**Kick-off: stage humanoid**

The events group needs a full-size bipedal humanoid robot that performs strength and dance numbers beside human athletes. Audiences should read it as an adult figure, and hired arms on wheels don't do that. We will build ten a year.

What the show asks:
- It stands 1,800 mm tall in its ready stance and passes a 900 mm wide doorway on its own feet, arms hanging.
- Mass 95 kg, so that touring crews and ordinary stage risers can cope.
- It walks on a level indoor stage without a tether. It squats to a rack 750 mm high, takes a 10 kg bar with both arms (5 kg each, rated at the wrist flange) and lifts it overhead. It also bows, turns at the waist and looks round.
- Thirty minutes of show on one charge.

What it must fit:
- The grips exist already. Each wrist ends in a flange with six M3 threads on a 19 mm circle, a 10 mm pilot bore and two 2.5 mm dowel holes on a 26 mm circle.
- Supply is 48 V nominal, and the bus stays under 60 V even while braking.
- People share the stage. We need an emergency stop of category 1 to IEC 60204-1, by a button on the robot and by radio. A stop must not drop the robot from standing height.
- Crews set it up and pack it from a chain hoist.

Cost: no more than €60,000 a robot for material and bought parts.

We are a robotics team with its own machine shop and a powder printer. There is no money for moulds or dies at this volume, and two fitters assemble every robot by hand, so parts should repeat and come apart again with ordinary keys.

Please come back with a layout, the joint loads behind it, and an honest list of what it won't do.

**Design reasoning**

**What the show does to the joints**

I start with mass, because every leg torque follows from it. The target is 95 kg. My running estimate is higher, about 109 kg, so I size the joints for 119 kg with the bar.

In the ready stance the thigh and shin each lean 17°, which puts the knee 123 mm ahead of the ankle. On one leg the knee carries about 112 kg: 112 × 9.81 × 0.123 = 135 N m. At the rack the shin leans 34° and the knee is 235 mm ahead. Each leg then carries 53 kg, or 122 N m. Hip roll on one leg holds the trunk, arms and bar, 74 kg at 135 mm, and the other leg, 23 kg at 270 mm: 159 N m. So the big leg joints need roughly 120 N m for good and several times that for steps and stumbles.

The arm measures 310 + 224 + 70 = 604 mm from shoulder to wrist tilt axis. Held level, 5 kg gives 30 N m at the shoulder. The arm's own 13.5 kg, taken at half reach, adds 40.

**Thirty-one drives for €60,000**

Walking, bowing and lifting take six axes a leg, seven an arm, three in the waist and two in the neck. I reckon a bought actuator at €2,000, so 31 of them would spend the whole budget. We build our own around bought frameless motors, gear sets and bearings. There are seven sizes with one layout: output flange, crossed roller bearing, gears, motor, driver board. The shells are turned from 6061 and the flanges and shafts from 7075, which suits our lathes and lets the fitters learn one job.

Gearing splits by limb. Strain wave gears are compact and free of backlash, but at 100:1 a leg joint at 336°/s would spin its motor at 5,600 rpm, and every footfall would hit a thin flexspline. The legs therefore get two-stage planetary sets at 25:1, 1,400 rpm. The largest motor gives 5 N m, so 125 N m before losses. I rate that drive at 118 N m, with a 396 N m peak. Walking alternates the legs, so the knee's 135 N m comes to 135/√2 = 95 rms, and the hip's 159 to 112. With only 5% to spare, the hip's heat must be worked out for the real gait.

Arms, neck, waist pitch and waist roll keep strain wave gears, with spring brakes from the elbow size up. The shoulder's 87 N m covers the 70 above. The elbow has 40 N m, and the load takes 14 of it. The waist pitch drive is the largest strain wave size, at 160:1. I estimate 162 N m for a full bow with the bar, against 178 rated. With both arms stretched level it is about 235, above that rating but within the motor's own limit of about 250. Weighed masses and a test must confirm both, since neither has a tenth to spare.

**Keeping the leg light at its lower end**

A 160 mm drive on the knee axis would be simple, but it would swing 400 mm from the hip. I put it 168 mm below the hip pitch axis, which cuts its share of swing inertia to (168/400)² = 18%. A crank and rod in front of the knee pass the motion on through a parallelogram with 52 mm levers. The price is a lever that shortens toward both ends of travel. At 20° and 110° of knee the peak makes 396/(0.052 × cos 45°) = 10.8 kN in the rod, which is what its needle bearings bear. Beyond those angles the controller lowers the torque, to 190 N m at the ends. The rod's eyes leave (25 − 16) × 10 = 90 mm², so 120 MPa in 7075, before notch, press fit and fatigue, which are still to be worked out.

At the ankle, one drive for pitch and another for roll would hang a large drive at the foot. Instead two smaller drives sit one above the other in the shin and push rods to both ends of a shaft on the foot. Together they give pitch, and against each other roll. Each peaks at 92 N m, and I rate pitch at 170 for the pair. That moves the pressure point 170/(119 × 9.81) = 146 mm ahead of the ankle, nearly to the toe of a foot that reaches 170 mm forward.

**Getting the shoulders through the door**

The shoulder centres are 630 mm apart, which gives about 790 mm over the covers and 840 over the hanging cables. Standing the shoulder pitch drive on the torso's flank would push each arm out by another 54 mm, to about 950. So it sinks through a plate, with its motor end inside the torso.

**Frame and skin**

The torso is a box of milled plates. Floor, tray, deck and two shoulder plates stand between a front and a back plate, each located by dowels and then screwed. A welded frame would need a jig and machining after welding, and couldn't be opened for one bad part. Highly loaded pieces (hips, thighs, shins, the waist's fork and cross) are 7075, the rest mostly 6061. Where a piece can be symmetric, one form serves both sides. Thighs, knees, shins, elbows and wrists still need some left and right forms.

Covers are 2 mm PA12 from the powder printer. Twenty shin covers a year will never pay for a mould. The visor is an exception: clear polycarbonate sheet, drawn hot over a simple form.

**Power, cables and stopping**

The 0.77 kWh pack allows 1.54 kW on average over thirty minutes. It lies low in the torso and slides out to the right once that flank's panel and frame are off. It feeds a power board with a fuse for each chain.

Cables could run through hollow joints, but the spindle that reads each output angle fills the shaft. They hang outside in loops, held by P-clips near most plugs, and along a chain one drive passes power and bus to the next. Loops can snag, but a fitter can change one without opening a drive. A loop can also catch an athlete's hand or costume, so zipped stretch sleeves must cover them at every joint. How much these widen the shoulders has to be tried against the doorway, and a full show must tell whether they overheat the drives or get pinched.

The leg drives have no brakes, so cutting power at once would drop the robot. Either stop trips a two-channel safety controller, the motion computer sinks the robot to its knees, and after 3 s two contactors in series open. A braking resistor is meant to hold the bus at 57 V when the pack can't take charge.

**Building it**

Each drive is closed and tested on the bench. Then come the pelvis, waist and torso back, the torso's plates and electronics, head, hips, legs with their covers, and arms, and last the covers of chest, back, belly and pelvis and the lifting eyes. The knee has one picked shim, because the scatter of fork, washers and shin is larger than the end play I want.

**Against the brief**

Three changes are not in the model below yet: the standby controller, the sleeves over the cable loops and a limit below 60 V at which the drivers short their windings. All must be in before I release it.

- Height: met, 1,800 mm in the ready stance; 1,836 with straight legs.
- Doorway: to be tested. Standing, the robot is about 840 mm wide; the sleeves and the sway while walking come on top.
- Mass: missed. I estimate 109 kg without the sleeves and the standby controller, and the drives are the largest share of it. I know no cheap way to shed 14 kg and more, so I ask the events group: can crews and risers take 109 kg plus these two, or which moves may go to save drives?
- Payload: met for 5 kg at the flange, where the wrist bend holds about 4.3 of its 7 N m. The grip's own weight and the bar's distance come on top. Even with a weightless grip, a bar about 75 mm in front of the flange uses up the rest, so the bar in its real grips is to be tested; past that, the wrist needs a larger drive.
- Rack and overhead: the reach is there. In the squat the shoulders are about 1,260 mm up, so a hanging arm brings the flange down to about 660 mm. Overhead, at 170° of shoulder pitch, it stands about 2,070 mm up. The knees need 122 N m against 118 rated, so the pose is for seconds, not minutes.
- Walking: to be tested.
- Bow, turn and look round: drawn, with 40° and 45° at the waist and 60° at the neck; the loaded bow is open.
- Thirty minutes: to be tested against the 1.54 kW, less a reserve for ageing, with the sleeves on.
- Wrist flange: met, six M3 on 19 mm, a 10 mm bore and two 2.5 mm holes on 26 mm.
- 48 V, under 60 V: not shown. The hardest braking must be worked out against the resistor's 57²/2.2 = 1.48 kW and tested. If its fuse opens, the drivers short their windings only at 60 V; that must be set lower.
- Stop: laid out as category 1, to be tested; the sink to the knees must be proven before any show. If the motion computer itself fails, the leg drives can only yield slowly, and the robot may topple. A standby controller with its own inertial unit and 24 V supply must therefore take over the balance and the sink, at some cost in mass and room, and be proven on a slack hoist by failing the first one in mid-step.
- Hoist: met, with four M8 eyes on the torso deck and a spreader bar above the head. Two eyes alone would carry 55 kg each, against 140 for an M8. Short slings to a single hook would press on the head's shell.
- Cost: not costed. Our own drives, shared forms and printed covers serve it, but the parts list must be priced before release.
- Ordinary keys: missed where parts are pressed or bonded; I ask the fitters whether they may swap those as units.

Weak spots still open: the thigh swings back only 48° before the hip roll drive is in the way, and the shin covers can meet near the end of inward hip roll. The dances must be checked against the first; the controller must prevent the second.

design.py (build123d, millimetres) builds the pieces and their assembly, and ends with product, the parts list, where each made piece names the folder of its shop programs. Its other words: bodies: what moves as one, the first standing still; joins: how the copies of a body hold; joints: a tree, each at 0 in the pose drawn; loops: pins that close a linkage; couples: gears, screws, belts and cables; cables: drawn only; order: each copy with the way it comes from, and how far; show: about six seconds of the product at work; yearly: how many are made in a year; spec: the ratings, loads, sizes and flows of such a product; drives: what moves each axis; tools: tool points with their payload; balances: it walks, flies, swims or balances; tolerances: datums, sizes and fits that matter, by piece. Part 1 of 5:

FILE: design.py
"""Full-size electric humanoid: 31 driven axes, seven sizes of joint drive, a milled frame and printed covers."""
import math
from collections import defaultdict, namedtuple
from functools import cache, partial
from types import SimpleNamespace

from build123d import *


# x is the robot's left, y its back, z up. Limbs are described for the left side, each link in a frame of its own.
# ---------------------------------------------------------------- skeleton
HIP_X, HIP_Z, HIP_DROP = 135, 970, 106  # the roll axis, and the pitch axis under it
THIGH, SHIN, LEG_X, ANKLE_Z = 400, 420, -32, 80  # LEG_X: the knee's middle plane, from the hip yaw axis
WAIST_Y, WAIST_Z = -35, 1100
SHOULDER_X, SHOULDER_Z, SHOULDER_RISE, SHOULDER_ROOT = 315, 382, 12, 100
UPPER_ARM, ELBOW_OFFSET, FOREARM, WRIST = 310, 27, 224, 70
NECK_Z, NECK = 428, 52

HIP_OUT, HIP_IN, CROUCH = 4.5, 3, 17
ARM_BACK, ARM_IN, ARM_TURN, ELBOW_BENT = 21, 15, 4, 66

WALL = 2  # printed covers
LEAD = 0.4  # lead-in chamfer of seats and spigots
CLIP_LEGS, CLIP_REACH = 2.4, 10  # of a P-clip: both legs under the screw, and from the screw to the cable
WAY = {"x": Vector(1, 0, 0), "y": Vector(0, 1, 0), "z": Vector(0, 0, 1)}
PITCH = {2: 0.4, 2.5: 0.45, 3: 0.5, 4: 0.7, 5: 0.8, 6: 1, 8: 1.25}
CLEARANCE = {2: 2.4, 2.5: 2.9, 3: 3.4, 4: 4.5, 5: 5.5, 6: 6.6, 8: 9}
COUNTERBORE = {"ISO4762": {2: 4.4, 2.5: 5.2, 3: 6.5, 4: 7.6, 5: 9.5, 6: 11, 8: 14}, "ISO7380": {3: 6.5, 4: 8, 5: 10.5, 6: 11.5, 8: 15}}


# ---------------------------------------------------------------- sketches and features
def across(axis, w):
    """The sketch plane square to an axis at w. Its coordinates are (y, z), (x, z) or (x, y)."""
    return {"x": Plane.YZ.offset(w), "y": Plane.XZ.offset(-w), "z": Plane.XY.offset(w)}[axis]


def shape(points, r=0):
    """A polygon with corners of radius r; a third number gives a corner its own radius."""
    corners = []
    for a, b, c in zip([points[-1], *points[:-1]], points, [*points[1:], points[0]]):
        at, radius = Vector(*b[:2]), b[2] if len(b) > 2 else r
        back, on = Vector(*a[:2]) - at, Vector(*c[:2]) - at
        half = math.radians(back.get_angle(on)) / 2
        if not radius or half > 1.5707:
            corners.append((at,))
            continue
        run = min(radius / math.tan(half), 0.48 * back.length, 0.48 * on.length)
        crown = at + (back.normalized() + on.normalized()).normalized() * (run * math.tan(half) * (1 / math.sin(half) - 1))
        corners.append((at + back.normalized() * run, crown, at + on.normalized() * run))
    return closed(corners)


def closed(corners):
    edges = []
    for this, following in zip(corners, [*corners[1:], corners[0]]):
        edges += [Edge.make_three_point_arc(*this)] if len(this) == 3 else []
        edges.append(Edge.make_line(this[-1], following[0]))
    return Face(Wire(edges))


def web(*eyes):
    """The outline stretched round circles (u, v, radius), given anticlockwise."""
    def normal(a, b):
        return math.atan2(b[1] - a[1], b[0] - a[0]) - math.acos((a[2] - b[2]) / math.dist(a[:2], b[:2]))
    corners = []
    for a, b, c in zip([eyes[-1], *eyes[:-1]], eyes, [*eyes[1:], eyes[0]]):
        start, sweep = normal(a, b), (normal(b, c) - normal(a, b)) % math.tau
        corners.append([Vector(b[0] + b[2] * math.cos(start + sweep * f), b[1] + b[2] * math.sin(start + sweep * f)) for f in (0, 0.5, 1)])
    return closed(corners)


def disc(d, u=0, v=0):
    return Face(Wire.make_circle(d / 2, Plane((u, v, 0))))


def rect(u0, u1, v0, v1, r=0):
    return shape([(u0, v0), (u1, v0), (u1, v1), (u0, v1)], r)


def both(half):
    """A symmetric outline from its right half, given from the bottom up."""
    return [*half, *((-p[0], *p[1:]) for p in reversed(half))]


def circle_of(count, pcd, start=0, u=0, v=0):
    turns = [math.radians(start + 360 * k / count) for k in range(count)]
    return [(u + pcd / 2 * math.cos(t), v + pcd / 2 * math.sin(t)) for t in turns]


def grid(us, vs):
    return [(u, v) for u in us for v in vs]


def pad(axis, w0, w1, *sketches, mode=Mode.ADD, at=Location()):
    """Extrudes sketches along an axis from w0 to w1."""
    way = (Rot(*at.orientation) * Pos(WAY[axis])).position
    extrude([s.moved(at * across(axis, min(w0, w1)).location) for s in sketches], amount=abs(w1 - w0), dir=way, mode=mode)


pocket = partial(pad, mode=Mode.SUBTRACT)
trim = partial(pad, mode=Mode.INTERSECT)


def chamfered(profile):
    """(radius, place) points of a turned profile that is given as (diameter, place) or (diameter, place, chamfer)."""
    points = [Vector(p[0] / 2, p[1]) for p in profile]
    out = []
    for k, (p, at) in enumerate(zip(profile, points)):
        out += [at + (points[n % len(points)] - at).normalized() * p[2] for n in (k - 1, k + 1)] if len(p) > 2 else [at]
    return [(p.X, p.Y) for p in out]


def turned(profile, axis="z", u=0, v=0, mode=Mode.ADD, at=Location()):
    """Revolves a profile about an axis through (u, v)."""
    place = at * Plane(across(axis, 0).from_local_coords((u, v)), z_dir=WAY[axis]).location
    revolve(shape(chamfered(profile)).moved(place * Plane.XZ.location), Axis.Z.located(place), mode=mode)


def bored(axis, mouth, floor, d, u=0, v=0, at=Location()):
    """A bore with a lead-in at its mouth."""
    turned([(0, mouth), (d + 2 * LEAD, mouth), (d, mouth + math.copysign(LEAD, floor - mouth)), (d, floor), (0, floor)], axis, u, v, Mode.SUBTRACT, at)


def spigot(axis, root, tip, d, at=Location()):
    """A spigot or journal with a lead-in at its tip."""
    turned([(0, root), (d, root), (d, tip, LEAD), (0, tip)], axis, at=at)


def sleeve(bore, d, w0, w1, edge=0, mouth=0):
    """The profile of a plain ring, with chamfers outside and in the bore."""
    outer, inner = ((size,) if size else () for size in (edge, mouth))
    return [(bore, w0, *inner), (d, w0, *outer), (d, w1, *outer), (bore, w1, *inner)]


class Bolts(namedtuple("Bolts", "d length way head grip spots kind", defaults=["ISO4762"])):
    """A set of screws that point along way ("-x"), bear at the coordinate head and pass grip before their thread."""

    def places(self):
        ahead = WAY[self.way[1]] * (1 if self.way[0] == "+" else -1)
        return [Plane(across(self.way[1], self.head).from_local_coords(spot), z_dir=-ahead).location for spot in self.spots]

    def opposite(self):
        return self._replace(way=("+" if self.way[0] == "-" else "-") + self.way[1], head=-self.head)


class Clip(namedtuple("Clip", "d way face spot toward")):
    """A P-clip for a cable of d. Its screw points along way into the face at that coordinate; its loop lies toward that side."""

    @property
    def bolt(self):
        return Bolts(3, 6, self.way, self.face + CLIP_LEGS * (1 if self.way[0] == "-" else -1), CLIP_LEGS, [self.spot])


def drilled(bolts, profile, at):
    hole = Solid.revolve(shape(chamfered(profile)).moved(Plane.XZ.location), 360, Axis.Z)
    add([hole.moved(at * place) for place in bolts.places()], mode=Mode.SUBTRACT)


def clear(bolts, sink=0, at=Location()):
    """Clearance holes for a set of screws, with counterbores sink deep."""
    d, wide = CLEARANCE[bolts.d], COUNTERBORE[bolts.kind][bolts.d]
    drilled(bolts, [(0, -bolts.grip), (d, -bolts.grip), (d, 0), *([(wide, 0), (wide, sink)] if sink else []), (0, sink)], at)


def tap(bolts, through=0, at=Location()):
    """Tapped holes for a set of screws: blind, with their core hole, or through a wall of that thickness."""
    d, p, mouth = bolts.d, PITCH[bolts.d], -bolts.grip
    end = mouth - through if through else -bolts.length - 2 * p
    floor = [(0, end)] if through else [(d - p, end), (d - p, end - 2 * p), (0, end - 2 * p)]
    drilled(bolts, [(0, mouth), (d, mouth), (d, end), *floor], at)


def dowel_holes(pins, past=0, at=Location(), play=None):
    """Dowels are laid out like screws. These are their sliding holes along the grip; a blind one goes past the dowel's end."""
    drilled(pins, sleeve(0, pins.d + (play or SEAT), -pins.grip, past), at)


def dowel_seats(pins, at=Location(), point=0.3, through=0):
    """The tight holes in the piece behind the grip: blind, or through a wall of that thickness; point is the drill's cone, by diameter."""
    d, floor = pins.d - TIGHT, -pins.grip - through if through else -pins.length - min(1, pins.d / 4)
    drilled(pins, [(0, -pins.grip), (d, -pins.grip), (d, floor), (0, floor - point * d)], at)


# ---------------------------------------------------------------- lofted skins
def inset(points, wall):
    """An anticlockwise polygon moved in by wall; wall may be a list, one for each side."""
    walls = wall if isinstance(wall, list) else [wall] * len(points)
    out = []
    for k, b in enumerate(points):
        at = Vector(*b[:2])
        before, after = (at - Vector(*points[k - 1][:2])).normalized(), (Vector(*points[(k + 1) % len(points)][:2]) - at).normalized()
        moved = at + (after * walls[k - 1] - before * walls[k]) / before.cross(after).Z
        out.append((moved.X, moved.Y, *b[2:]))
    return out


def even(rows, count):
    """Rows of numbers at even steps, on curves that pass through the given ones and never overshoot them."""
    steps = [math.hypot(b[0] - a[0], max(abs(v - u) for u, v in zip(a[1:], b[1:]))) for a, b in zip(rows, rows[1:])]
    rates = [[(v - u) / h for u, v in zip(a, b)] for a, b, h in zip(rows, rows[1:], steps)]
    slopes = [rates[0], *([2 * p * q / (p + q) if p * q > 0 else 0 for p, q in zip(a, b)] for a, b in zip(rates, rates[1:])), rates[-1]]
    out = []
    for i in range(count):
        s, k = i * sum(steps) / (count - 1), 0
        while k < len(steps) - 1 and s > steps[k]:
            s, k = s - steps[k], k + 1
        t, h = s / steps[k], steps[k]
        out.append([(1 + 2 * t) * (1 - t) ** 2 * a + t * (1 - t) ** 2 * h * p + t * t * (3 - 2 * t) * b + t * t * (t - 1) * h * q
                    for a, b, p, q in zip(rows[k], rows[k + 1], slopes[k], slopes[k + 1])])
    return out


def hull(axis, sections, r, wall=0, ruled=False):
    """A solid through sections (place, polygon) with rounded creases; with wall, the room inside it."""
    return Solid.make_loft([shape(inset(points, wall) if wall else points, r).outer_wire().moved(across(axis, w).location) for w, points in sections], ruled)


def dish(sections, r, wall=0):
    """A faceted cover that is open at its first section and faces -y; with wall, the room inside it."""
    if wall:
        sections = [(sections[0][0] + 1, sections[0][1]), *((y + wall, points) for y, points in sections[1:])]
    return hull("y", sections, r, wall, ruled=True)


def posts(bolts, d, skin, long=120):
    """Screw posts from the frame out to a cover's skin."""
    post = Solid.make_cylinder(d / 2, long, Plane((0, 0, -bolts.grip)))
    add([solid for place in bolts.places() for solid in (post.moved(place) & skin).solids()])


def ribs(skin, xs, *sketches):
    """Ribs square to x, as far as they lie inside a cover's skin."""
    add([solid for x in xs for sketch in sketches for solid in (Solid.extrude(sketch.moved(across("x", x - WALL).location), (2 * WALL, 0, 0)) & skin).solids()])


# Head: z, half width, face, back
HEAD_ROWS = [(-20, 26, -62, 10), (-10, 48, -84, 38), (12, 66, -98, 60), (40, 78, -105, 78), (75, 86, -109, 92), (138, 92, -112, 102),
             (172, 91, -104, 98), (190, 81, -90, 86), (204, 62, -69, 66), (215, 36, -40, 39), (220, 10, -11, 11)]
HEAD_FULLNESS, VISOR_Y, BROW_Z, VISOR_WALL, VISOR_GLUE = 2.4, -56, 138, 2, 0.1
# Thigh: z, inner side, outer side, front, back, inner and outer edge of the front facet, outer crease x and y
THIGH_ROWS = [(34, -66, 66, -60, 60, -50, 10, 58, -48), (-40, -72, 71, -86, 82, -56, 8, 55, -78), (-75, -84, 74, -92, 86, -60, 5, 53, -77),
              (-125, -98, 76, -107, 96, -63, 1, 60, -84), (-185, -99, 76, -110, 98, -62, 0, 64, -90), (-255, -95, 68, -94, 84, -60, -2, 52, -70),
              (-340, -87, 47, -64, 44, -57, -4, 30, -42), (-414, -76, 30, -34, 24, -54, -8, 18, -24)]
# Knee and shin shields: z, half width, y of the rim, crease x and y, half width of the front facet, front
KNEE_ROWS = [(42, 19, -39, 18, -43, 15, -46), (11, 21, -39, 20, -52, 13, -62), (-25, 27, -38, 26, -50, 16, -68), (-55, 41, -34, 40, -44, 18, -71),
             (-76, 43, -42, 42, -49, 17, -71), (-100, 40, -49, 39, -55, 21, -65), (-122, 28, -52, 27, -56, 22, -59)]
SHIN_ROWS = [(-146, 46, -14, 40, -46, 9, -56), (-185, 52, -14, 48, -52, 11, -66), (-230, 53, -14, 48, -52, 12, -67), (-320, 44, -8, 37, -32, 11, -50), (-388, 32, -4, 27, -20, 9, -30)]
# Faceted covers: y, and the right half of the outline there
CHEST_ROWS = [(0, [(106, 190), (186, 303), (163, 418), (132, 436)]), (-84, [(106, 190), (186, 303), (163, 416), (132, 432)]),
              (-108, [(101, 193), (176, 305), (156, 404), (128, 420)]), (-121, [(80, 200), (136, 303), (122, 384), (98, 398)]),
              (-128, [(34, 206), (60, 300), (54, 362), (40, 372)])]
BELLY_ROWS = [(-80, [(66, 44), (98, 72), (98, 170), (102, 189)]), (-88, [(64, 46), (96, 73), (96, 170), (100, 189)]), (-94, [(59, 54), (87, 78), (87, 170), (90, 189)])]
PELVIS_ROWS = [(-70, [(40, 940), (62, 974), (76, 1006), (116, 1036), (112, 1064), (88, 1082)]),
               (-132, [(38, 943), (59, 976), (73, 1008), (113, 1037), (109, 1066), (84, 1088)]),
               (-160, [(29, 962), (44, 990), (56, 1018), (92, 1038), (90, 1064), (72, 1086)]),
               (-178, [(19, 984), (29, 1006), (38, 1024), (58, 1039), (56, 1056), (46, 1066)])]
CAP_ROWS = [(-59, [(34, -112), (62, -52), (78, 8), (52, 57), (14, 74)]), (-70, [(32, -111), (60, -51), (76, 8), (50, 55), (13, 72)]),
            (-88, [(24, -62), (46, -36), (60, 6), (40, 44), (11, 57)]), (-96, [(16, -40), (34, -25), (43, 4), (29, 31), (8, 41)])]
FLANK_OUTLINE = [(132, 52), (196, 78), (207, 128), (207, 224), (170, 224), (132, 168)]
FLANK_Y, FLANK_EDGE = 80, 7


@cache
def head_skin(wall=0):
    rows, wires = even(HEAD_ROWS, 22), []
    for k, (z, half, face, back) in enumerate(rows):
        a, b = rows[max(k - 1, 0)], rows[min(k + 1, len(rows) - 1)]
        lean = math.atan2(a[2] - b[2], b[0] - a[0])
        thin, turns = wall * math.cos(lean), [math.tau * n / 24 for n in range(24)]
        full = lambda c: math.copysign(abs(c) ** (2 / HEAD_FULLNESS), c)
        points = [((half - thin) * full(math.sin(t)), (face + back) / 2 + ((back - face) / 2 - thin) * full(math.cos(t)), z + wall * math.sin(lean)) for t in turns]
        wires.append(Wire([Edge.make_spline([Vector(p) for p in points], periodic=True, parameters=list(range(25)))]))
    return Solid.make_loft(wires)


@cache
def thigh_skin(wall=0):
    sections = [(z, [(a, front, 14), (b, front, 30), (cx, cy, 16), (outer, cy * 0.55, 60), (outer, back * 0.55, 60), (outer - 7, back, 14), (a, back, 20), (inner, back * 0.35, 40), (inner, front * 0.4, 40)])
                for z, inner, outer, front, back, a, b, cx, cy in even(THIGH_ROWS, 14)]
    return hull("z", sections, 0, wall)


def shield(rows, wall, ruled):
    sections = [(z, both([(facet, front), (cx, cy), (half, rim, 0)])) for z, half, rim, cx, cy, facet, front in rows]
    return hull("z", sections, 3 if ruled else 12, wall and [wall, wall, -1, wall, wall, wall], ruled)


@cache
def knee_skin(wall=0):
    return shield(KNEE_ROWS, wall, True)


@cache
def shin_skin(wall=0):
    return shield(even(SHIN_ROWS, 9), wall, False)


def faceted(rows, r, wall=0):
    return dish([(y, both(half)) for y, half in rows], r, wall)


chest_skin, belly_skin, pelvis_skin, cap_skin = (cache(partial(faceted, rows, r)) for rows, r in ((CHEST_ROWS, 14), (BELLY_ROWS, 5), (PELVIS_ROWS, 12), (CAP_ROWS, 22)))


@cache
def flank_skin(wall=0):
    face = inset(FLANK_OUTLINE, [1, 4, FLANK_EDGE, 1, 1, 3])
    y, edge = FLANK_Y - wall, FLANK_Y - FLANK_EDGE - wall / 2
    return hull("y", [(-y, face), (-edge, FLANK_OUTLINE), (edge, FLANK_OUTLINE), (y, face)], 4, wall, ruled=True)


FRAME = {"pelvis": Location()}
FRAME["waist fork"] = FRAME["waist cross"] = FRAME["torso"] = Pos(0, WAIST_Y, WAIST_Z)
FRAME["neck"] = FRAME["head"] = FRAME["torso"] * Pos(0, 0, NECK_Z + NECK)
SHOULDER_AXIS = Pos(SHOULDER_X, 0, SHOULDER_Z) * Rot(0, -SHOULDER_RISE, 0)
TRUNK = list(FRAME)
FRAME["shoulder"] = FRAME["torso"] * SHOULDER_AXIS * Rot(ARM_BACK, 0, 0)
FRAME["shoulder yoke"] = FRAME["shoulder"] * Rot(0, ARM_IN, 0)
FRAME["upper arm"] = FRAME["shoulder yoke"] * Rot(0, 0, -ARM_TURN)
ELBOW_AXIS = Pos(0, -ELBOW_OFFSET, -UPPER_ARM)
FRAME["elbow yoke"] = FRAME["upper arm"] * ELBOW_AXIS * Rot(-ELBOW_BENT, 0, 0)
FRAME["forearm"] = FRAME["elbow yoke"] * Pos(0, ELBOW_OFFSET, 0)
FRAME["wrist"] = FRAME["hand flange"] = FRAME["forearm"] * Pos(0, 0, -FOREARM)
FRAME["hip bracket"] = Pos(HIP_X, 0, HIP_Z) * Rot(0, -HIP_OUT, 0)
FRAME["hip yoke"] = FRAME["hip bracket"] * Rot(0, 0, -HIP_IN) * Pos(0, 0, -HIP_DROP)
FRAME["thigh"] = FRAME["hip yoke"] * Rot(-CROUCH, 0, 0)
FRAME["shin"] = FRAME["thigh"] * Pos(LEG_X, 0, -THIGH) * Rot(2 * CROUCH, 0, 0)
PLUMB = (Rot(*FRAME["shin"].orientation).inverse() * Pos(0, 0, 1)).position  # the ankle keeps the sole level
ANKLE_BENT, ANKLE_IN = math.degrees(math.atan2(PLUMB.Y, PLUMB.Z)), math.degrees(math.asin(PLUMB.X))
FRAME["ankle cross"] = FRAME["shin"] * Pos(0, 0, -SHIN) * Rot(-ANKLE_BENT, 0, 0)
FRAME["foot"] = FRAME["ankle cross"] * Rot(0, ANKLE_IN, 0)


# ---------------------------------------------------------------- joint drives
Roller = namedtuple("Roller", "bore od width pitch roller kn grams")
Motor = namedtuple("Motor", "od stack ends gap bore lead torque grams ridge", defaults=[0])  # ridge: how far a stop stands into the rotor's bore
Gears = namedtuple("Gears", "size ratio torque od width teeth pcd screw count shaft cup boss grams stages", defaults=[None])  # width: what the housings clamp of the ring
Stages = namedtuple("Stages", "output input rim collar pin bore")  # both face widths; the ring between its lugs, and its collar; the planets' hollow pins
Boss = namedtuple("Boss", "d thick bore pcd screw dowels", defaults=[None])
Cap = namedtuple("Cap", "size od high room bridge pin lead_y lead_wide lead_slot window")  # bridge: what the transistors cover of the board; window: half width and inner edge
Socket = namedtuple("Socket", "size kind wide long high x mouth plug pins grams")  # x: from the board's middle; plug: how far it stands out; pins: x from the socket's middle, y from its mouth, hole
Driver = namedtuple("Driver", "name inlet outlet fuse")  # a driver board; fuse: amperes, before an outlet that is smaller than the inlet
ROLLERS = {25: Roller(25, 41, 8, 32.7, 3, 3.83, (29, 21)), 30: Roller(30, 55, 10, 42.1, 3.8, 8.36, (71, 49)), 40: Roller(40, 65, 10, 52, 3.8, 10.6, (93, 67)),
           50: Roller(50, 80, 13, 64.3, 4.9, 20.9, (157, 113)), 70: Roller(70, 100, 13, 84.2, 4.9, 27.7, (200, 150))}
MOTORS = {40: Motor(40, 8, 3.5, 25.5, 17, 1, 0.1, (60, 22)), 70: Motor(70, 10, 5, 51, 40, 1.8, 0.75, (193, 72)), 85: Motor(85, 13, 5.5, 63, 51, 1.8, 1.4, (334, 112), 1),
          100: Motor(100, 15, 6, 75, 62, 1.8, 2.4, (507, 179), 1), 150: Motor(150, 14, 5, 116, 104, 2.6, 5, (930, 253), 1)}
BALLS = {"686": (6, 13, 5), "6800": (10, 19, 5), "6801": (12, 21, 5), "6802": (15, 24, 5), "6805": (25, 37, 7)}
JST_PA = Socket("small", "JST PA, 4 poles, keyed and latching, 250 V 3 A", 10, 8, 5.8, 5.5, 22.5, 5, [(x, -6.8, 0.8) for x in (3, 1, -1, -3)], 0.4)
XT30 = Socket("large", "XT30 (2+2), keyed, 500 V 15 A, 30 A for a minute", 14, 12, 5.4, 7.7, 37, 15, [(-4.3, -10, 2), (0.7, -10, 2), (4.6, -11, 0.8), (4.6, -9, 0.8)], 2)
XT60 = Socket("heavy", "XT60 (2+2), keyed, 500 V 30 A, 60 A for a minute", 20, 12, 8.2, 9.2, 35.5, 16, [(-5.8, -9.5, 2.8), (1.4, -9.5, 2.8), (7.2, -10.5, 0.8), (7.2, -8.5, 0.8)], 4)
AS150U = Socket("trunk", "AS150U (2+4), keyed, 500 V 70 A, 140 A for a minute", 32, 14, 15, 0, 0, 16, [(-10, 0, 5.5), (10, 0, 5.5), *((x, y, 0.8) for x, y in grid((-1.5, 1.5), (-2, 2)))], 16)
SMALL_CAP = Cap("small", 50, 7.5, 38, (-9, 9, -11.2, -2.8), 1, 16.5, 7.5, 3.4, (11.5, 13.5))
LARGE_CAP = Cap("large", 80, 8, 67, (-18, 18, -17.8, -3), 2, 30, 12, 4.4, (20.2, 22.5))
SMALL, LARGE = Driver("small", JST_PA, JST_PA, 0), Driver("large", XT30, XT30, 0)
HEAVY, FUSED = Driver("heavy", XT60, XT30._replace(x=XT60.x), 15), Driver("fused", XT30, JST_PA._replace(x=XT30.x, mouth=XT30.mouth), 3)
SEAT, SLIDE, BOND, EASY, PRESS = 0.02, 0.05, 0.05, 0.15, 0.03  # play of a bearing seat, a pilot, a bonded seat and a motor in its cradle; interference (R6) in light alloy
SNUG, TIGHT, NIP = 0.01, 0.02, 0.03  # interference in a ball bearing's bore, and of other rings and dowels; how much the shoulders squeeze a crossed roller's rings
DOWEL_PLAY = 0.03  # of the dowels that stand far apart and carry load: on the largest outputs, and in the thigh
NOSE_FLANGE, PILOT, SPINDLE, CAP_SCREW, CAP_ROOF, BOARD = 3, 2, 3, 2.5, 1.5, 1.6
BRAKE_D, BRAKE_HIGH, BRAKE_PCD, BRAKE_FLAT = 56, 9, 48, 0.5
RIM_GAP = 0.2  # between the rims of gear housing and motor housing, so that their screws clamp the ring gear alone
DOWEL_BED = 0.2  # play of a dowel in the ring gear
SHANK_NECK, SHANK_GRIP = 6, 12  # a sun's shank is necked under the rotor's front bearing, and grips behind it
PLANETS, STAGE_PLATE, STAGE_GAP = 4, 2, 0.5  # in each stage; the input stage's carrier plate, and the room before it and behind its planets
WALL_FLOOR, WHEEL, RIDGE_Z = 2, 8, -10  # of the motor housing's wall, between its ribs; the rotor's seat on the shaft's wheel; the stop in a rotor's bore, from the stack's front face
SHIM, SPRING_ROOM, SPRING_FREE = 0.3, 0.8, 1.5  # each crossed roller ring is measured, and its shim picked to give NIP; a wave washer preloads the rotor's bearings
# The rotor's code disc has 32 and 31 pole pairs on two tracks, 0.4 over its chip, which reads field differences and so ignores the output's magnet.
# The field of its 1.28 poles has died away 8 mm further in, where that magnet gives its own chip 66 mT.
CODE_DISC, CODE_TRACKS, CHIP_HIGH, DISC_GAP, MAGNET_GAP, ENCODER_ROOM = 29, 22.5, 0.9, 1.3, 2, 3.5  # CODE_TRACKS: the circle between both; gaps from the board
MAGNET_HIGH, STEADY_OD, STEADY_LONG, STEADY_Z = 2, 4.5, 3, 8  # the bush that steadies the spindle in the rotor shaft and keeps the grease off the board
PLUG_NOSE, BOARD_UNDER, BOARD_HOLE = 5, 0.2, 2.6
STOCK_LENGTHS = (4, 5, 6, 8, 10, 12, 14, 16, 18, 20, 22, 25, 30, 35, 40, 45, 50, 55, 60)


def screws(d, way, head, grip, most, spots, kind="ISO4762"):
    """The longest stock screws that engage no more than most."""
    return Bolts(d, max(n for n in STOCK_LENGTHS if n <= grip + most + 1e-6), way, head, grip, spots, kind)


def drive_size(name, od, nose, face, lip, seat, roller, motor, balls, gears, mount, out, dowels, pilot, rating, cap=LARGE_CAP, driver=LARGE, brake=False,
               hollow=0, lead_y=0, wall=5, wall_boss=0, ring_dowel=0, square=0):
    """One size of drive. Its output face is z = 0 and its body lies below; the depths follow from the parts.
    wall: between gears and motor; wall_boss thickens it inside the winding. square: the size across four flats, with the screws in the corners."""
    m = SimpleNamespace(**locals())
    m.roller, m.motor, m.ball, m.wave = ROLLERS[roller], MOTORS[motor], BALLS[balls], bool(gears.boss)
    m.barrel = m.motor.od + 10
    m.z_split, m.z_roller = -seat - NOSE_FLANGE, -lip - m.roller.width
    m.z_ring = m.z_roller - PILOT - gears.cup
    m.z_wall = m.z_ring - gears.width
    m.z_well = m.z_wall if m.wave else m.z_ring - gears.stages.output - STAGE_PLATE - gears.stages.input - 2 * STAGE_GAP  # where the gears end
    m.back = PILOT - m.z_wall  # depth of the gear housing's rear face
    m.z_floor, m.z_boss, m.z_hub = m.z_wall - wall, m.z_wall - wall - wall_boss, m.z_well - wall
    m.z_stack = m.z_floor - 1 - m.motor.ends
    m.z_shield = m.z_stack - m.motor.stack - m.motor.ends - 1
    m.z_rim, m.z_back = m.z_shield - PILOT, m.z_shield - 4  # the motor housing's rim, and the rear face of the shield's flange
    m.z_board = m.z_shield - (BRAKE_HIGH + 3 if brake else 2) - ENCODER_ROOM
    m.long = cap.high - m.z_board
    m.spigot = hollow or gears.od
    m.seal = face + 2 * (lip - 1)
    m.free = 0 if m.wave else lip + PILOT  # a link's screws pass the flange of a planetary drive and hold in its carrier
    m.bite = 1.6 * out[0] if m.wave else m.roller.width - PILOT
    m.mount_spots, m.out_spots = circle_of(mount[2], mount[1], 180 / mount[2]), circle_of(6, out[1], 30)
    if square:
        m.mount_spots = [spot for turn in (-9, 9) for spot in circle_of(mount[2] // 2, mount[1], 45 + turn)]
    m.out_threads = Bolts(out[0], m.free + m.bite, "-z", 0, m.free, m.out_spots)
    m.out_dowels = Bolts(dowels[0], dowels[1], "-z", dowels[2], dowels[2], circle_of(2, dowels[3]))
    m.nose_bolts = Bolts(CAP_SCREW, 8, "-z", -seat, NOSE_FLANGE, circle_of(2, mount[1], 45 if square else 0))  # they keep the drive shut, and their heads clock it in a collar
    ring_bite = wall + wall_boss + 0.5 if wall_boss else min(wall - 0.5, 1.6 * gears.screw)
    top = m.z_split if hollow else m.z_roller  # heads and dowels stay below it; button heads leave a planetary drive floors of 2.5 to 4.5
    head = m.z_ring + 2 if m.wave else m.z_wall - ring_bite + screws(gears.screw, "-z", 0, top - 0.6 * gears.screw - m.z_wall, ring_bite, []).length
    m.ring_bolts = screws(gears.screw, "-z", head, head - m.z_wall, ring_bite, circle_of(gears.count, gears.pcd, 30 * m.wave), "ISO4762" if m.wave else "ISO7380")
    in_ring = 12 - min(6, top - m.z_ring - 0.5)
    m.ring_dowels = ring_dowel and Bolts(ring_dowel, 12, "+z", m.z_ring - in_ring, in_ring, [spot for s in (1, -1) for spot in circle_of(2, gears.pcd, s * (45 if square else 15))])
    if m.wave:
        boss = gears.boss
        m.cup_bolts = screws(boss.screw, "+z", m.z_roller - PILOT - boss.thick, boss.thick + 2 * PILOT, 1.7 * boss.screw, circle_of(6, boss.pcd))
    m.cup_dowels = m.wave and boss.dowels and m.cup_bolts._replace(d=boss.dowels[0], length=boss.dowels[1], spots=circle_of(2, boss.dowels[2], 90))
    m.one_cap = cap.od == m.barrel  # the cap's screws hold the end shield too
    sunk = -m.long + CAP_SCREW + 0.5
    m.cap_bolts = screws(CAP_SCREW, "+z", sunk, (m.z_rim if m.one_cap else m.z_board) - sunk, 6.5, circle_of(4, cap.od - 5.5, 45))
    m.shield_bolts = screws(CAP_SCREW, "+z", m.z_back, m.z_rim - m.z_back, 5, circle_of(4, m.barrel - 5, 45))
    m.brake_bolts = Bolts(CAP_SCREW, 12, "+z", m.z_shield - 3 - BRAKE_HIGH, BRAKE_HIGH, circle_of(2, BRAKE_PCD))
    return m


# rating: rated and peak N m at the output, degrees a second
# dowels: size, length, how far they stand out, circle. Two clock each link on its output and carry its torque
# The cup sets are ordered with a D bore, and six screw holes in the boss; from size 20 up two dowels there carry the peak torque without the screws' friction
# The planetary sets have two case-hardened and ground 5:1 stages in one ring, and bear twice their rating at the peak. The output stage runs in the part
#   that the housings clamp; the input stage runs behind it, where the ring's collar reaches into a well in the motor housing's wall
# The suns are ordered as pinion shafts: a straight-knurled steel shank, 0.03 tight in the rotor shaft, whose friction alone holds the peak
# ring_dowel: the gear housing's bore alone centres the ring gear, and its screws clamp it on degreased faces: M3 2.5 kN, M4 4.5 kN. Four dowels back their grip against shocks.
#   The ring is ordered with its holes DOWEL_BED over them, and gap-filling retaining compound beds them there, so that all four bear without backlash
W14 = drive_size("W14", 64, 47, 31, 4, 7, 25, 40, "686", Gears(14, 100, 10, 50, 6, 35.6, 44, 2.5, 6, 6, 19, Boss(23, 3, 11, 17, 3), (45, 18, 27)), (3, 57, 6), (3, 19), (2.5, 5, 2.5, 26), 10, (7, 19, 180), SMALL_CAP, SMALL, wall=6)
W20 = drive_size("W20", 98, 72, 50, 5, 10, 40, 70, "6800", Gears(20, 100, 52, 70, 7.5, 50.8, 62, 3, 12, 9, 21.5, Boss(32, 4, 16, 24, 5, (3, 12, 21)), (130, 56, 84)), (4, 89, 6), (5, 31), (3, 10, 4, 35), 16, (40, 82, 180), brake=True, wall=6)
W25 = drive_size("W25", 116, 88, 62, 6, 13, 50, 85, "6801", Gears(25, 100, 87, 85, 10, 63.5, 75, 4, 12, 11, 22, Boss(40, 5, 20, 30, 6, (4, 16, 28)), (210, 84, 126)), (5, 105, 6), (6, 40), (4, 10, 4, 44), 20, (87, 204, 180), brake=True, wall=7, ring_dowel=4)
# The waist's pitch drive. With 5 kg in each hand a full bow takes 162 N m, and 235 with both arms stretched out level: the motor holds 250 for good,
# the gear bears 281 on average and 484 at its peak, and the brake holds 240 without the help of the gear's friction
W32 = drive_size("W32", 132, 108, 80, 6, 13, 70, 100, "6801", Gears(32, 160, 178, 110, 14, 81.3, 100, 4, 12, 11, 28, Boss(52, 5, 26, 40, 6, (6, 20, 40)), (450, 170, 270)), (5, 121, 8), (6, 58), (6, 20, 7, 58), 30, (178, 320, 120),
                 brake=True, wall=10, ring_dowel=4, square=116)
P85 = drive_size("P85", 95, 62, 40, 5, 10, 30, 85, "6800", Gears(70, 25, 46, 70, 12, 51, 63, 3, 12, 7, 2, None, (117, 205, 7), Stages(12, 3, 57, 54, 9, 6)),
                 (4, 80, 6), (5, 22), (4, 16, 4, 24), 10, (33, 92, 400), hollow=88, ring_dowel=3)
P100 = drive_size("P100", 110, 86, 62, 6, 13, 50, 100, "6801", Gears(88, 25, 80, 88, 13, 70, 80, 3, 12, 8, 3, None, (157, 463, 12), Stages(12.5, 3.5, 77, 73, 14, 11)),
                  (5, 99, 6), (6, 40), (4, 16, 4, 44), 20, (57, 160, 336), ring_dowel=4)
P150 = drive_size("P150", 160, 108, 80, 6, 13, 70, 150, "6802", Gears(116, 25, 200, 116, 18, 95, 109.5, 4, 12, 10, 2, None, (336, 860, 22), Stages(15, 3.5, 104, 101, 20, 16)),
                  (6, 134, 8), (8, 54), (6, 20, 5, 54), 30, (118, 396, 336), driver=HEAVY, hollow=154, lead_y=66, wall_boss=2, ring_dowel=4)
# The waist's roll drive is a W25 of the highest ratio: the motor holds 146 N m for good, the gear bears 140 on average and the brake holds 240
WAIST_GEARING = dict(ratio=160, peak=229, speed=120)
TRUNK_TURN = -22  # from the sockets of a P150 to the clip of a cable that passes it
LEAD_COVER_BOLTS = Bolts(3, 6, "+z", P150.z_back - 2.4, 2.4, grid((-11, 11), [-52]))


def sectors(bore, d, rib, r, split=0):
    """Six pockets in a ring, between ribs at 30, 90 and 150 degrees; split is the width of a further rib at 0."""
    ring = disc(d) - disc(bore) - [Rot(0, 0, turn) * rect(-d, d, -wide / 2, wide / 2) for turn, wide in ((30, rib), (90, rib), (150, rib), (0, split)) if wide]
    return [face.fillet_2d(r, [v for v in face.vertices() if abs(v.Y) > 1e-3]) for face in ring.faces()]


def squared(m):
    """Cuts the four flats of a drive that has them."""
    if m.square:
        trim("z", 0, -m.back, rect(-m.square / 2, m.square / 2, -m.square / 2, m.square / 2))


def make_output_flange(m):
    end, shoulder = m.z_roller + PILOT if m.wave else -m.free, SHIM - m.lip - NIP
    with BuildPart() as flange:
        turned([(0, -PILOT - 0.5), (m.pilot, -PILOT - 0.5), (m.pilot, 0, LEAD), (m.face, 0, LEAD), (m.face, shoulder),
                (m.roller.bore + TIGHT, shoulder), (m.roller.bore + TIGHT, end, LEAD), (0, end)])
        if m.wave:
            tap(m.out_threads)
            tap(m.cup_bolts)
        else:
            clear(m.out_threads)
        dowel_seats(m.out_dowels, point=0)
        if m.cup_dowels:
            dowel_seats(m.cup_dowels, point=0)
    return flange.part


def make_clamp_hub(m):
    z, bore = m.z_roller, SPINDLE + 2 * BOND
    with BuildPart() as hub:
        turned([(bore, z + PILOT), (m.roller.bore - SEAT, z + PILOT, LEAD), (m.roller.bore - SEAT, z), (m.face - 2, z), (m.face - 2, z - PILOT, LEAD),
                (m.gears.boss.bore - SEAT, z - PILOT), (m.gears.boss.bore - SEAT, z - PILOT - 3, LEAD), (bore, z - PILOT - 3)])
        clear(m.cup_bolts)
        if m.cup_dowels:
            dowel_holes(m.cup_dowels)
    return hub.part


def make_nose(m):
    with BuildPart() as nose:
        turned([(m.seal, -0.5, LEAD), (m.nose - SLIDE, -0.5, LEAD), (m.nose - SLIDE, -m.seat), (m.od, -m.seat, LEAD), (m.od, m.z_split),
                (m.roller.od - TIGHT, m.z_split, LEAD), (m.roller.od - TIGHT, SHIM - m.lip - NIP), (m.seal, SHIM - m.lip - NIP)])
        clear(m.nose_bolts)
        pocket("z", -m.seat, m.z_split, *(disc(CLEARANCE[m.mount[0]], *spot) for spot in m.mount_spots))
        squared(m)
    return nose.part


def make_gear_housing(m):
    bore = max(m.gears.teeth + (1.4 if m.wave else 1), math.ceil(m.roller.pitch))
    behind = [(m.hollow, m.z_ring - PILOT), (m.gears.od, m.z_ring - PILOT, LEAD)] if m.hollow else []
    with BuildPart() as housing:
        turned([(m.roller.od + SEAT, m.z_split, LEAD), (m.od, m.z_split, LEAD), (m.od, -m.back, LEAD), (m.spigot, -m.back, LEAD), *behind,
                (m.gears.od, m.z_ring), (bore, m.z_ring), (bore, m.z_roller), (m.roller.od + SEAT, m.z_roller)])
        clear(m.ring_bolts, sink=40)
        if m.ring_dowels:
            dowel_seats(m.ring_dowels, point=0)
            pocket("z", 0, m.ring_dowels.head + m.ring_dowels.length, *(disc(m.ring_dowel + 2.5, *spot) for spot in m.ring_dowels.spots))
        squared(m)
        if m.wave:
            pocket("z", 0, -m.back, *(disc(CLEARANCE[m.mount[0]], *spot) for spot in m.mount_spots))
        else:
            tap(Bolts(m.mount[0], 2 * m.mount[0], "-z", m.z_split, 0, m.mount_spots), through=m.hollow and m.z_split - m.z_ring + PILOT)
        tap(m.nose_bolts)
        rib, floor = COUNTERBORE["ISO4762"][m.gears.screw] + 3, m.z_ring + 2  # pockets between the screws save weight
        if m.square:
            window = (shape(both([(4, 30), (30, m.square / 2 - 2)])) - disc(bore + 4)).face()
            pocket("z", 0, floor, *(Rot(0, 0, turn) * window.fillet_2d(4.2, window.vertices()) for turn in range(0, 360, 90)))
        elif m.wave:
            pocket("z", 0, floor, *(face for face in sectors(bore + 4, m.od - 4, rib, 4.2) if abs(face.center().Y) > 1))
            if m is not W14:
                pocket("z", 0, m.z_wall + 1, *sectors(m.gears.od + 4, m.od - 4, rib, 4.2, split=5.5))
        elif m is P100:
            pocket("z", 0, m.z_wall + 1, *sectors(m.gears.od + 3, m.od - 3, 10, 3.2, split=5.5))
        elif m is P150:
            ends = [circle_of(m.mount[2], m.mount[1] + 4, turn) for turn in (-9, 9)]
            pocket("z", 0, floor - 1, *(web((*a, 7.5), (*b, 7.5)) for a, b in zip(*ends) if a[1] * b[1] > 0))
    return housing.part


def make_motor_housing(m):
    """Its pilot lies in the gear housing's bore, behind the ring gear."""
    rim, (_, ball_od, _), pilot = m.z_rim, m.ball, m.spigot - (SEAT if m.wave else SLIDE * (2 if m is P150 else 1))
    step = [(pilot, -m.back - RIM_GAP), (m.barrel, -m.back - RIM_GAP, LEAD)] if m.barrel > m.spigot else []
    boss = [(m.motor.gap + 1, m.z_floor), (m.motor.gap + 1, m.z_boss)] if m.wall_boss else []
    well, dish, under = [], [], m.z_well - WALL_FLOOR
    if not m.wave:  # the wall is dished into the winding, and its ribs reach into the rotor
        d = m.gears.stages.collar + 2 * RIM_GAP
        well = [(d, m.z_well), (d, m.z_wall, LEAD)]
        boss = boss or [(d + 3, m.z_floor), (d + 3, under)]
        dish = [(m.motor.bore - 4, min(under, m.z_boss)), (m.motor.bore - 4, m.z_hub)]
    with BuildPart() as housing:
        turned([(ball_od - 2.5, m.z_well), *well, (pilot, m.z_wall, LEAD), *step, (m.barrel - SLIDE * (not step), rim, LEAD), (m.motor.od + BOND, rim, LEAD), (m.motor.od + BOND, m.z_stack),
                (m.motor.od - 2, m.z_stack), (m.motor.od - 2, m.z_floor), *boss, *dish, (ball_od + SEAT, m.z_hub, LEAD), (ball_od + SEAT, m.z_well - 1), (ball_od - 2.5, m.z_well - 1)])
        tap(m.ring_bolts, through=(m.z_wall - m.z_boss) * (m.gears.pcd < m.motor.od))
        tap(m.cap_bolts if m.one_cap else m.shield_bolts)
        if m is not W14:  # a ribbed wall
            pocket("z", m.z_hub, under, *sectors(ball_od + 6, m.gears.pcd - 2 * m.gears.screw, 3, 4.2))
    return housing.part


def flats(m, play=0):
    """What is left of the rotor shaft's end by the flat that drives a wave generator."""
    d = m.gears.shaft
    return rect(-d, d, -d, 0.4 * d + play / 2)

def make_rotor_shaft(m):
    journal, collar, front, end, nose = m.ball[0] + min(SNUG, m.ball[0] / 1000), m.ball[0] + 2, m.z_stack + 2, m.z_board + DISC_GAP, m.z_wall + 6
    bore, lip, rear, d, floor = CLEARANCE[SPINDLE], front + 0.8, front - WHEEL, m.gears.shaft, m.z_well - SHANK_NECK - SHANK_GRIP - 0.5
    rim = [(m.motor.bore + 2, lip), (m.motor.bore + 2, front), (m.motor.bore - BOND, front)]
    if not m.wave:  # the seat of the sun's shank. The wheel stands back behind the well, and stops on the ridge in the rotor's bore
        tip = [(bore, floor), (d, floor), (d, m.z_well + STAGE_GAP, LEAD), (journal, m.z_well + STAGE_GAP, 0.3)]
        lip, rear = m.z_stack + RIDGE_Z + WHEEL, m.z_stack + RIDGE_Z
        rim = [(m.motor.bore - BOND, lip, LEAD)]
    elif m.ball[0] > d:
        tip = [(bore, nose), (d, nose, 0.3), (d, m.z_wall - 0.5), (journal, m.z_wall - 0.5, 0.3)]
    else:
        tip = [(bore, nose), (journal, nose, 0.3)]
    with BuildPart() as shaft:
        turned([*tip, (journal, m.z_well - 6), (collar, m.z_well - 6), (collar, lip), *rim, (m.motor.bore - BOND, rear, LEAD), (collar, rear),
                (collar, m.z_shield + 5), (journal, m.z_shield + 5), (journal, end, 0.3), (bore, end)])
        if m.wave:
            pocket("z", nose, m.z_wall + 0.5, disc(4 * collar) - flats(m))
        pocket("z", end, m.z_board + STEADY_Z + STEADY_LONG, disc(STEADY_OD))
        if m.brake:
            pocket("z", end, m.z_shield - 3.5, rect(-collar, collar, m.ball[0] / 2 - BRAKE_FLAT, collar))
        if m.motor.bore > 30:  # six spokes
            pocket("z", lip, rear, *sectors(collar + 6, m.motor.bore - 6, 4 if m is P150 else 2.5, 3.2))
    return shaft.part


def lead_slot(cap, y, less=0):
    """The way of the motor's leads through the end shield."""
    return web(*((s * cap.lead_wide / 3, -y, (cap.lead_slot - less) / 2) for s in (1, -1)))


def lead_channel(m, start):
    """The largest motor's leads pass the shield right behind the winding, and run to the board outside it, away from the rotor."""
    return rect(-7, 7, -m.lead_y - 4, -start, 2.5)


def shield_clip(s, d=8):
    """It takes the pull off a plug of a leg's large drive, or holds a cable that passes by."""
    return Clip(d, "+z", P150.z_back, (s * (CLIP_REACH + XT60.x), 68), (-s, 0, 0))


def cap_clip(m, s, d=6):
    """On the rim of a large rear cap: the cable turns back from its plug into it. With s = 0 it lies opposite the plugs, for a cable that passes over."""
    rim = (m.cap.od + m.cap.room) / 4
    return Clip(d, "+z", -m.long, (s * rim, 0) if s else (0, -rim), (s or 1, 0, 0))


def make_end_shield(m):
    z, floor, (_, ball_od, wide) = m.z_shield, m.z_shield - (3 if m.brake else 2), m.ball
    body = [(m.barrel - SLIDE, m.z_board, LEAD)] if m.one_cap else [(m.barrel, m.z_back, LEAD), (m.cap.od + 1, m.z_back), (m.cap.od + 1, m.z_board, LEAD)]
    with BuildPart() as shield:
        turned([(ball_od + SEAT, z + wide, LEAD), (ball_od + 3, z + wide), (ball_od + 3, z), (m.motor.od, z, 0.3), (m.motor.od, m.z_rim), (body[0][0], m.z_rim), *body,
                (m.cap.room, m.z_board), (m.cap.room, floor), (ball_od - 4, floor), (ball_od - 4, z - SPRING_ROOM), (ball_od + SEAT, z - SPRING_ROOM)])
        clear(m.cap_bolts if m.one_cap else m.shield_bolts)
        pocket("z", z, floor, lead_slot(m.cap, m.lead_y or m.cap.lead_y))
        if not m.one_cap:
            tap(m.cap_bolts, through=0 if m.brake else z - m.z_board)
        if m.brake:
            tap(m.brake_bolts, through=3)
        if m.lead_y:
            pocket("z", floor, m.z_board, lead_channel(m, m.cap.lead_y - 3))
            tap(LEAD_COVER_BOLTS, z - m.z_back)
            for s, turn in grid((1, -1), (-90, 0, 90, TRUNK_TURN, TRUNK_TURN - 90)):
                tap(shield_clip(s).bolt, z - m.z_back, Rot(0, 0, s * turn))
    return shield.part


def make_lead_cover(m):
    rim, roof = m.cap.od / 2 + 1, LEAD_COVER_BOLTS.head
    with BuildPart() as cover:
        pad("z", m.z_back, roof, shape(both([(9, -m.lead_y - 6), (16, -54), (14, -rim)]), 3))
        pocket("z", m.z_back, roof + 1.2, lead_channel(m, rim - 3))
        clear(LEAD_COVER_BOLTS)
    return cover.part


def make_rear_cap(m):
    """The end shield's face is z = 0. The cap bears on the driver board's rim alone, so its screws clamp a board of any thickness."""
    cap, (half, edge) = m.cap, m.cap.window
    with BuildPart() as cover:
        turned([(cap.room, -BOARD), (cap.od - SLIDE, -BOARD), (cap.od - SLIDE, -cap.high, 1), (0, -cap.high), (0, CAP_ROOF - cap.high), (cap.room, CAP_ROOF - cap.high)])
        bolts = m.cap_bolts._replace(head=m.cap_bolts.head - m.z_board)
        clear(bolts)
        pocket("z", bolts.head, -cap.high, *(web((u, v, 2.6), (1.2 * u, 1.2 * v, 2.6)) for u, v in bolts.spots))
        pocket("z", 0, -cap.high, rect(-half, half, edge, cap.od, 2.5))
        if cap is LARGE_CAP:
            for s in (1, 0, -1):
                tap(cap_clip(m, s).bolt, cap.high - BOARD, Pos(0, 0, -m.z_board))
    return cover.part


def make_driver_board(m, driver):
    """Four close holes centre and clock it on the cap's screws."""
    with BuildPart() as board:
        pad("z", 0, BOARD, disc(m.cap.od - BOARD_UNDER))
        pocket("z", 0, BOARD, *(disc(BOARD_HOLE, *spot) for spot in m.cap_bolts.spots))
        pocket("z", 0, BOARD, *(disc(hole, s * port.x + x, port.mouth + y) for s, port in ((-1, driver.inlet), (1, driver.outlet)) for x, y, hole in port.pins))
    return board.part


def make_encoder_spindle(m):
    with BuildPart() as spindle:
        turned(sleeve(0, SPINDLE, m.z_roller + PILOT, m.z_board + MAGNET_GAP + MAGNET_HIGH, 0.3))
    return spindle.part


# ---------------------------------------------------------------- bought parts of the drives
def make_ring(bore, d, z0, z1, edge=0, mouth=0):
    with BuildPart() as ring:
        turned(sleeve(bore, d, z0, z1, edge, mouth))
    return ring.part


def make_ball_ring(size, outer):
    """The row of balls is one ridge, which runs in the outer ring's groove."""
    bore, od, wide = size
    race, c, h = bore + 0.325 * (od - bore), wide / 2, min(wide / 6, bore / 12)
    with BuildPart() as ring:
        if outer:
            turned([(race + 0.3, 0), (od, 0, 0.3), (od, wide, 0.3), (race + 0.3, wide), (race + 0.3, c + h - 0.1), (race + 0.1 + 2 * h, c), (race + 0.3, c - h + 0.1)])
        else:
            turned([(bore, 0, 0.3), (race, 0), (race, c - h), (race + 2 * h, c), (race, c + h), (race, wide), (bore, wide, 0.3)])
    return ring.part


def make_roller_ring(b, outer):
    h, c = b.roller * 0.707, b.width / 2
    with BuildPart() as ring:
        if outer:  # the V is the rollers' track
            turned([(b.pitch + 0.5, 0), (b.od, 0, 0.5), (b.od, b.width, 0.5), (b.pitch + 0.5, b.width), (b.pitch + 0.5, c + h), (b.pitch + 0.5 + 2 * h, c), (b.pitch + 0.5, c - h)])
        else:  # the row of rollers is one ridge
            turned([(b.bore, 0, 0.5), (b.pitch - 0.5, 0), (b.pitch - 0.5, c - h), (b.pitch, c - h), (b.pitch + 2 * h, c), (b.pitch, c + h), (b.pitch - 0.5, c + h), (b.pitch - 0.5, b.width), (b.bore, b.width, 0.5)])
    return ring.part


def make_stator(motor):
    """The stack with its potted end windings; the stack's front face is z = 0."""
    coil, bore, rear = motor.od - 4, motor.gap + 2.6, -motor.stack
    with BuildPart() as stator:
        turned([(bore, motor.ends, 1), (coil, motor.ends, 1), (coil, 0), (motor.od, 0, 0.3), (motor.od, rear, 0.3), (coil, rear), (coil, rear - motor.ends, 1),
                (bore, rear - motor.ends, 1), (bore, rear), (motor.gap, rear), (motor.gap, 0), (bore, 0)])
    return stator.part


def make_rotor(motor):
    """The ring with its magnets; the stack's front face is z = 0."""
    with BuildPart() as rotor:
        turned(sleeve(motor.bore, motor.gap - 1.2, 2, -motor.stack - 2, 0, 0.3))
        if motor.ridge:
            turned(sleeve(motor.bore - 2 * motor.ridge, motor.bore, RIDGE_Z, RIDGE_Z - motor.ridge))
    return rotor.part


def make_ring_gear(m):
    g, bore = m.gears, m.gears.teeth + 0.1
    with BuildPart() as ring:
        turned(sleeve(bore, g.od - SEAT, m.z_ring, m.z_wall, 0.5))
        if g.stages:  # the teeth run on through the collar; between its screws the ring is cut back to its rim, except at the dowels
            end, lug = m.z_well + STAGE_GAP, COUNTERBORE[m.ring_bolts.kind][g.screw]
            turned([(bore, m.z_wall), (g.stages.collar, m.z_wall), (g.stages.collar, end, 0.3), (bore, end)])
            gaps = disc(g.od + 10) - disc(g.stages.rim) - [Rot(0, 0, turn) * rect(-g.od, g.od, -lug / 2, lug / 2) for turn in range(0, 180, 360 // g.count)]
            pocket("z", m.z_ring, m.z_wall, *(gap.fillet_2d(2, gap.vertices()) for gap in gaps.faces() if abs(gap.center().Y) > g.pcd / 4))
        clear(m.ring_bolts)
        if m.ring_dowels:
            pocket("z", m.z_ring, m.z_wall, *(disc(m.ring_dowel + DOWEL_BED, *spot) for spot in m.ring_dowels.spots))
    return ring.part


def make_flexspline(m):
    d, low, boss, rim = m.gears.teeth - 0.3, m.z_roller - PILOT, m.gears.boss, m.z_wall + 0.5
    with BuildPart() as cup:
        turned([(boss.bore, low, 0.3), (boss.d, low), (boss.d, low - 0.5), (d, low - 0.5, 1.5), (d, rim), (d - 1.4, rim), (d - 1.4, low - 1.2, 1.1),
                (boss.d, low - 1.2), (boss.d, low - boss.thick), (boss.bore, low - boss.thick)])
        clear(m.cup_bolts)
        if m.cup_dowels:
            dowel_holes(m.cup_dowels, play=SLIDE)
    return cup.part


def make_wave_generator(m):
    d, z, front, hub = m.gears.teeth - 2, m.z_wall + 0.5, m.z_ring, m.z_ring + 7
    with BuildPart() as plug:  # the cam in its thin ball bearing floats on the hub's Oldham coupling, and centres itself in the teeth
        turned([(0, z), (0.78 * d, z), (0.78 * d, z + 1), (0.92 * d, z + 1), (0.92 * d, z), (d, z), (d, front), (0.7 * d, front), (0.7 * d, z + 3), (0.5 * d, z + 3),
                (0.5 * d, front + 3), (0.4 * d, front + 3), (0.4 * d, hub), (m.gears.shaft + 1, hub), (m.gears.shaft + 1, z + 5.5), (0, z + 5.5)])
        pocket("z", z, hub, (disc(m.gears.shaft + BOND) & flats(m, BOND)).face())
    return plug.part


def make_planet_carrier(m):
    """Both stages in their cage; the output end runs in the crossed roller bearing. Teeth and needle rollers are left out"""
    stages, sun, z, rear = m.gears.stages, m.gears.teeth / 4, m.z_roller, m.z_well + STAGE_GAP
    orbit, plate, seat, core = (m.gears.teeth + sun) / 2, rear + stages.input, SPINDLE + 2 * BOND, m.out[1] - m.out[0] - 4
    spots = circle_of(PLANETS, orbit)
    planets = [disc(orbit - sun - 0.4, *spot) for spot in spots]
    with BuildPart() as carrier:
        turned([(0, z + 2 * PILOT), (2 * SPINDLE, z + 2 * PILOT), (2 * SPINDLE, z - 1), (core, z - 1), (core, -m.free), (m.roller.bore - SEAT, -m.free, LEAD), (m.roller.bore - SEAT, z),
                (m.face, z), (m.face, m.z_ring), (sun + 1, m.z_ring), (sun + 1, plate), (seat, plate), (seat, z + PILOT), (0, z + PILOT)])  # cored hub, flange and output sun
        pad("z", m.z_ring, m.z_ring - stages.output, *planets)
        pad("z", plate + STAGE_PLATE, plate, web(*((*spot, stages.pin / 2) for spot in spots)) - disc(sun + 1))
        pad("z", plate, rear, *planets)
        pocket("z", m.z_ring, rear, *(disc(stages.bore, *spot) for spot in spots))
        pocket("z", m.z_ring - PILOT, plate, disc(sun / 2))
        pocket("z", plate + STAGE_GAP, plate, disc(sun + 0.4))  # room before the input sun
        tap(m.out_threads)
        dowel_holes(m.out_dowels._replace(grip=m.out_dowels.length + 1), play=SLIDE)
    return carrier.part


def make_sun(m):
    """The shank's knurl is left smooth"""
    bore, d, rear, neck = CLEARANCE[SPINDLE], m.gears.shaft, m.z_well + STAGE_GAP, m.z_well - SHANK_NECK
    front = rear + m.gears.stages.input
    with BuildPart() as sun:
        turned([(bore, front), (m.gears.teeth / 4, front), (m.gears.teeth / 4, rear), (d - 0.4, rear), (d - 0.4, neck),
                (d + PRESS, neck), (d + PRESS, neck - SHANK_GRIP, LEAD), (bore, neck - SHANK_GRIP)])
    return sun.part


def make_brake_body():
    with BuildPart() as brake:  # coil and springs, armature, room for the disc, cover plate
        turned([(17, 0), (BRAKE_D, 0), (BRAKE_D, -BRAKE_HIGH), (17, -BRAKE_HIGH), (17, -8), (42, -8), (42, -6), (17, -6)])
        pocket("z", 0, -BRAKE_HIGH, *(disc(CLEARANCE[CAP_SCREW], *spot) for spot in circle_of(2, BRAKE_PCD)))
    return brake.part


def make_brake_disc(bore):
    with BuildPart() as rotor:
        turned([(0, -1), (16, -1), (16, -6.2), (40, -6.2), (40, -7.8), (0, -7.8)])
        pocket("z", 0, -BRAKE_HIGH, (disc(bore + BOND) & rect(-bore, bore, -bore, (bore + BOND) / 2 - BRAKE_FLAT)).face())
    return rotor.part


def make_lip_seal(m):
    """Drawn free: the case is 0.3 over its seat, and the lip, 1 thick, 0.2 into the flange."""
    low = 0.5 - m.lip
    with BuildPart() as seal:
        turned([(m.seal + 0.3, -0.5), (m.seal + 0.3, low, LEAD), (m.seal - 1.7, low), (m.seal - 1.7, -1.5), (m.face + 2.4, -1.5),
                (m.face + 1.6, low), (m.face + 0.4, low), (m.face - 0.4, low + 0.5), (m.face + 0.8, -0.5)])
    return seal.part


def make_lead_bush(cap):
    with BuildPart() as bush:
        pad("z", 0.4, -3, lead_slot(cap, 0, BOND))
        pocket("z", 0.4, -3, lead_slot(cap, 0, 1))
    return bush.part


def make_wave_washer(od):
    """Three waves; drawn 0.2 into the bearing that it presses on."""
    r, low, high = od / 2 - 0.9, -SPRING_ROOM, 0
    wave = [(-r - 1, low), (-r, low), (-0.6 * r, high), (-0.4 * r, high), (0.4 * r, low), (0.6 * r, low), (r, high), (r + 1, high)]
    with BuildPart() as washer:
        pad("y", -od, od, shape([*wave, *((x, z + 0.2) for x, z in reversed(wave))]))
        trim("z", -1, 1, disc(od - 0.2) - disc(od - 3.4))
    return washer.part


def make_code_disc(bore):
    """Its tracks are on the face z = 0, flush with the shaft's end."""
    with BuildPart() as wheel:
        turned([(bore + BOND, 0), (CODE_DISC, 0), (CODE_DISC, 1.4), (bore + 2, 1.4), (bore + 2, 3), (bore + BOND, 3, 0.3)])
    return wheel.part


def make_encoder_magnet():
    with BuildPart() as holder:  # its sleeve centres it on the spindle
        turned([(0, 0), (SPINDLE + 1, 0), (SPINDLE + 1, MAGNET_HIGH + 3), (SPINDLE + SEAT, MAGNET_HIGH + 3), (SPINDLE + SEAT, MAGNET_HIGH), (0, MAGNET_HIGH)])
    return holder.part


def make_gap_pad(cap):
    """On the board's top face; drawn free, 0.5 into the transistors."""
    with BuildPart() as mat:
        pad("z", CHIP_HIGH - 0.5, cap.high - CAP_ROOF - BOARD, rect(*cap.bridge))
    return mat.part


def bus_key(socket):
    """The section of a plug's nose: two round corners key it."""
    half, top = socket.wide / 2 - 0.6, socket.high - 0.6
    return shape([(-half, 0.6), (half, 0.6), (half, top, 1.5), (-half, top, 1.5)])


def make_bus_socket(socket):
    """Its mouth is y = 0, and it lies on z = 0."""
    with BuildPart() as shell:
        pad("y", -socket.long, 0, rect(-socket.wide / 2, socket.wide / 2, 0, socket.high))
        pocket("y", -PLUG_NOSE, 0, bus_key(socket))
    return shell.part


def make_bus_plug(socket):
    with BuildPart() as plug:
        pad("y", 0, socket.plug, rect(-socket.wide / 2, socket.wide / 2, 0.1, socket.high, 1))
        pad("y", -PLUG_NOSE, 0, bus_key(socket))
    return plug.part


DOWEL_LEAD = {2.5: 0.4, 3: 0.5, 4: 0.63, 6: 1.2}  # ISO 8734, at 15 degrees
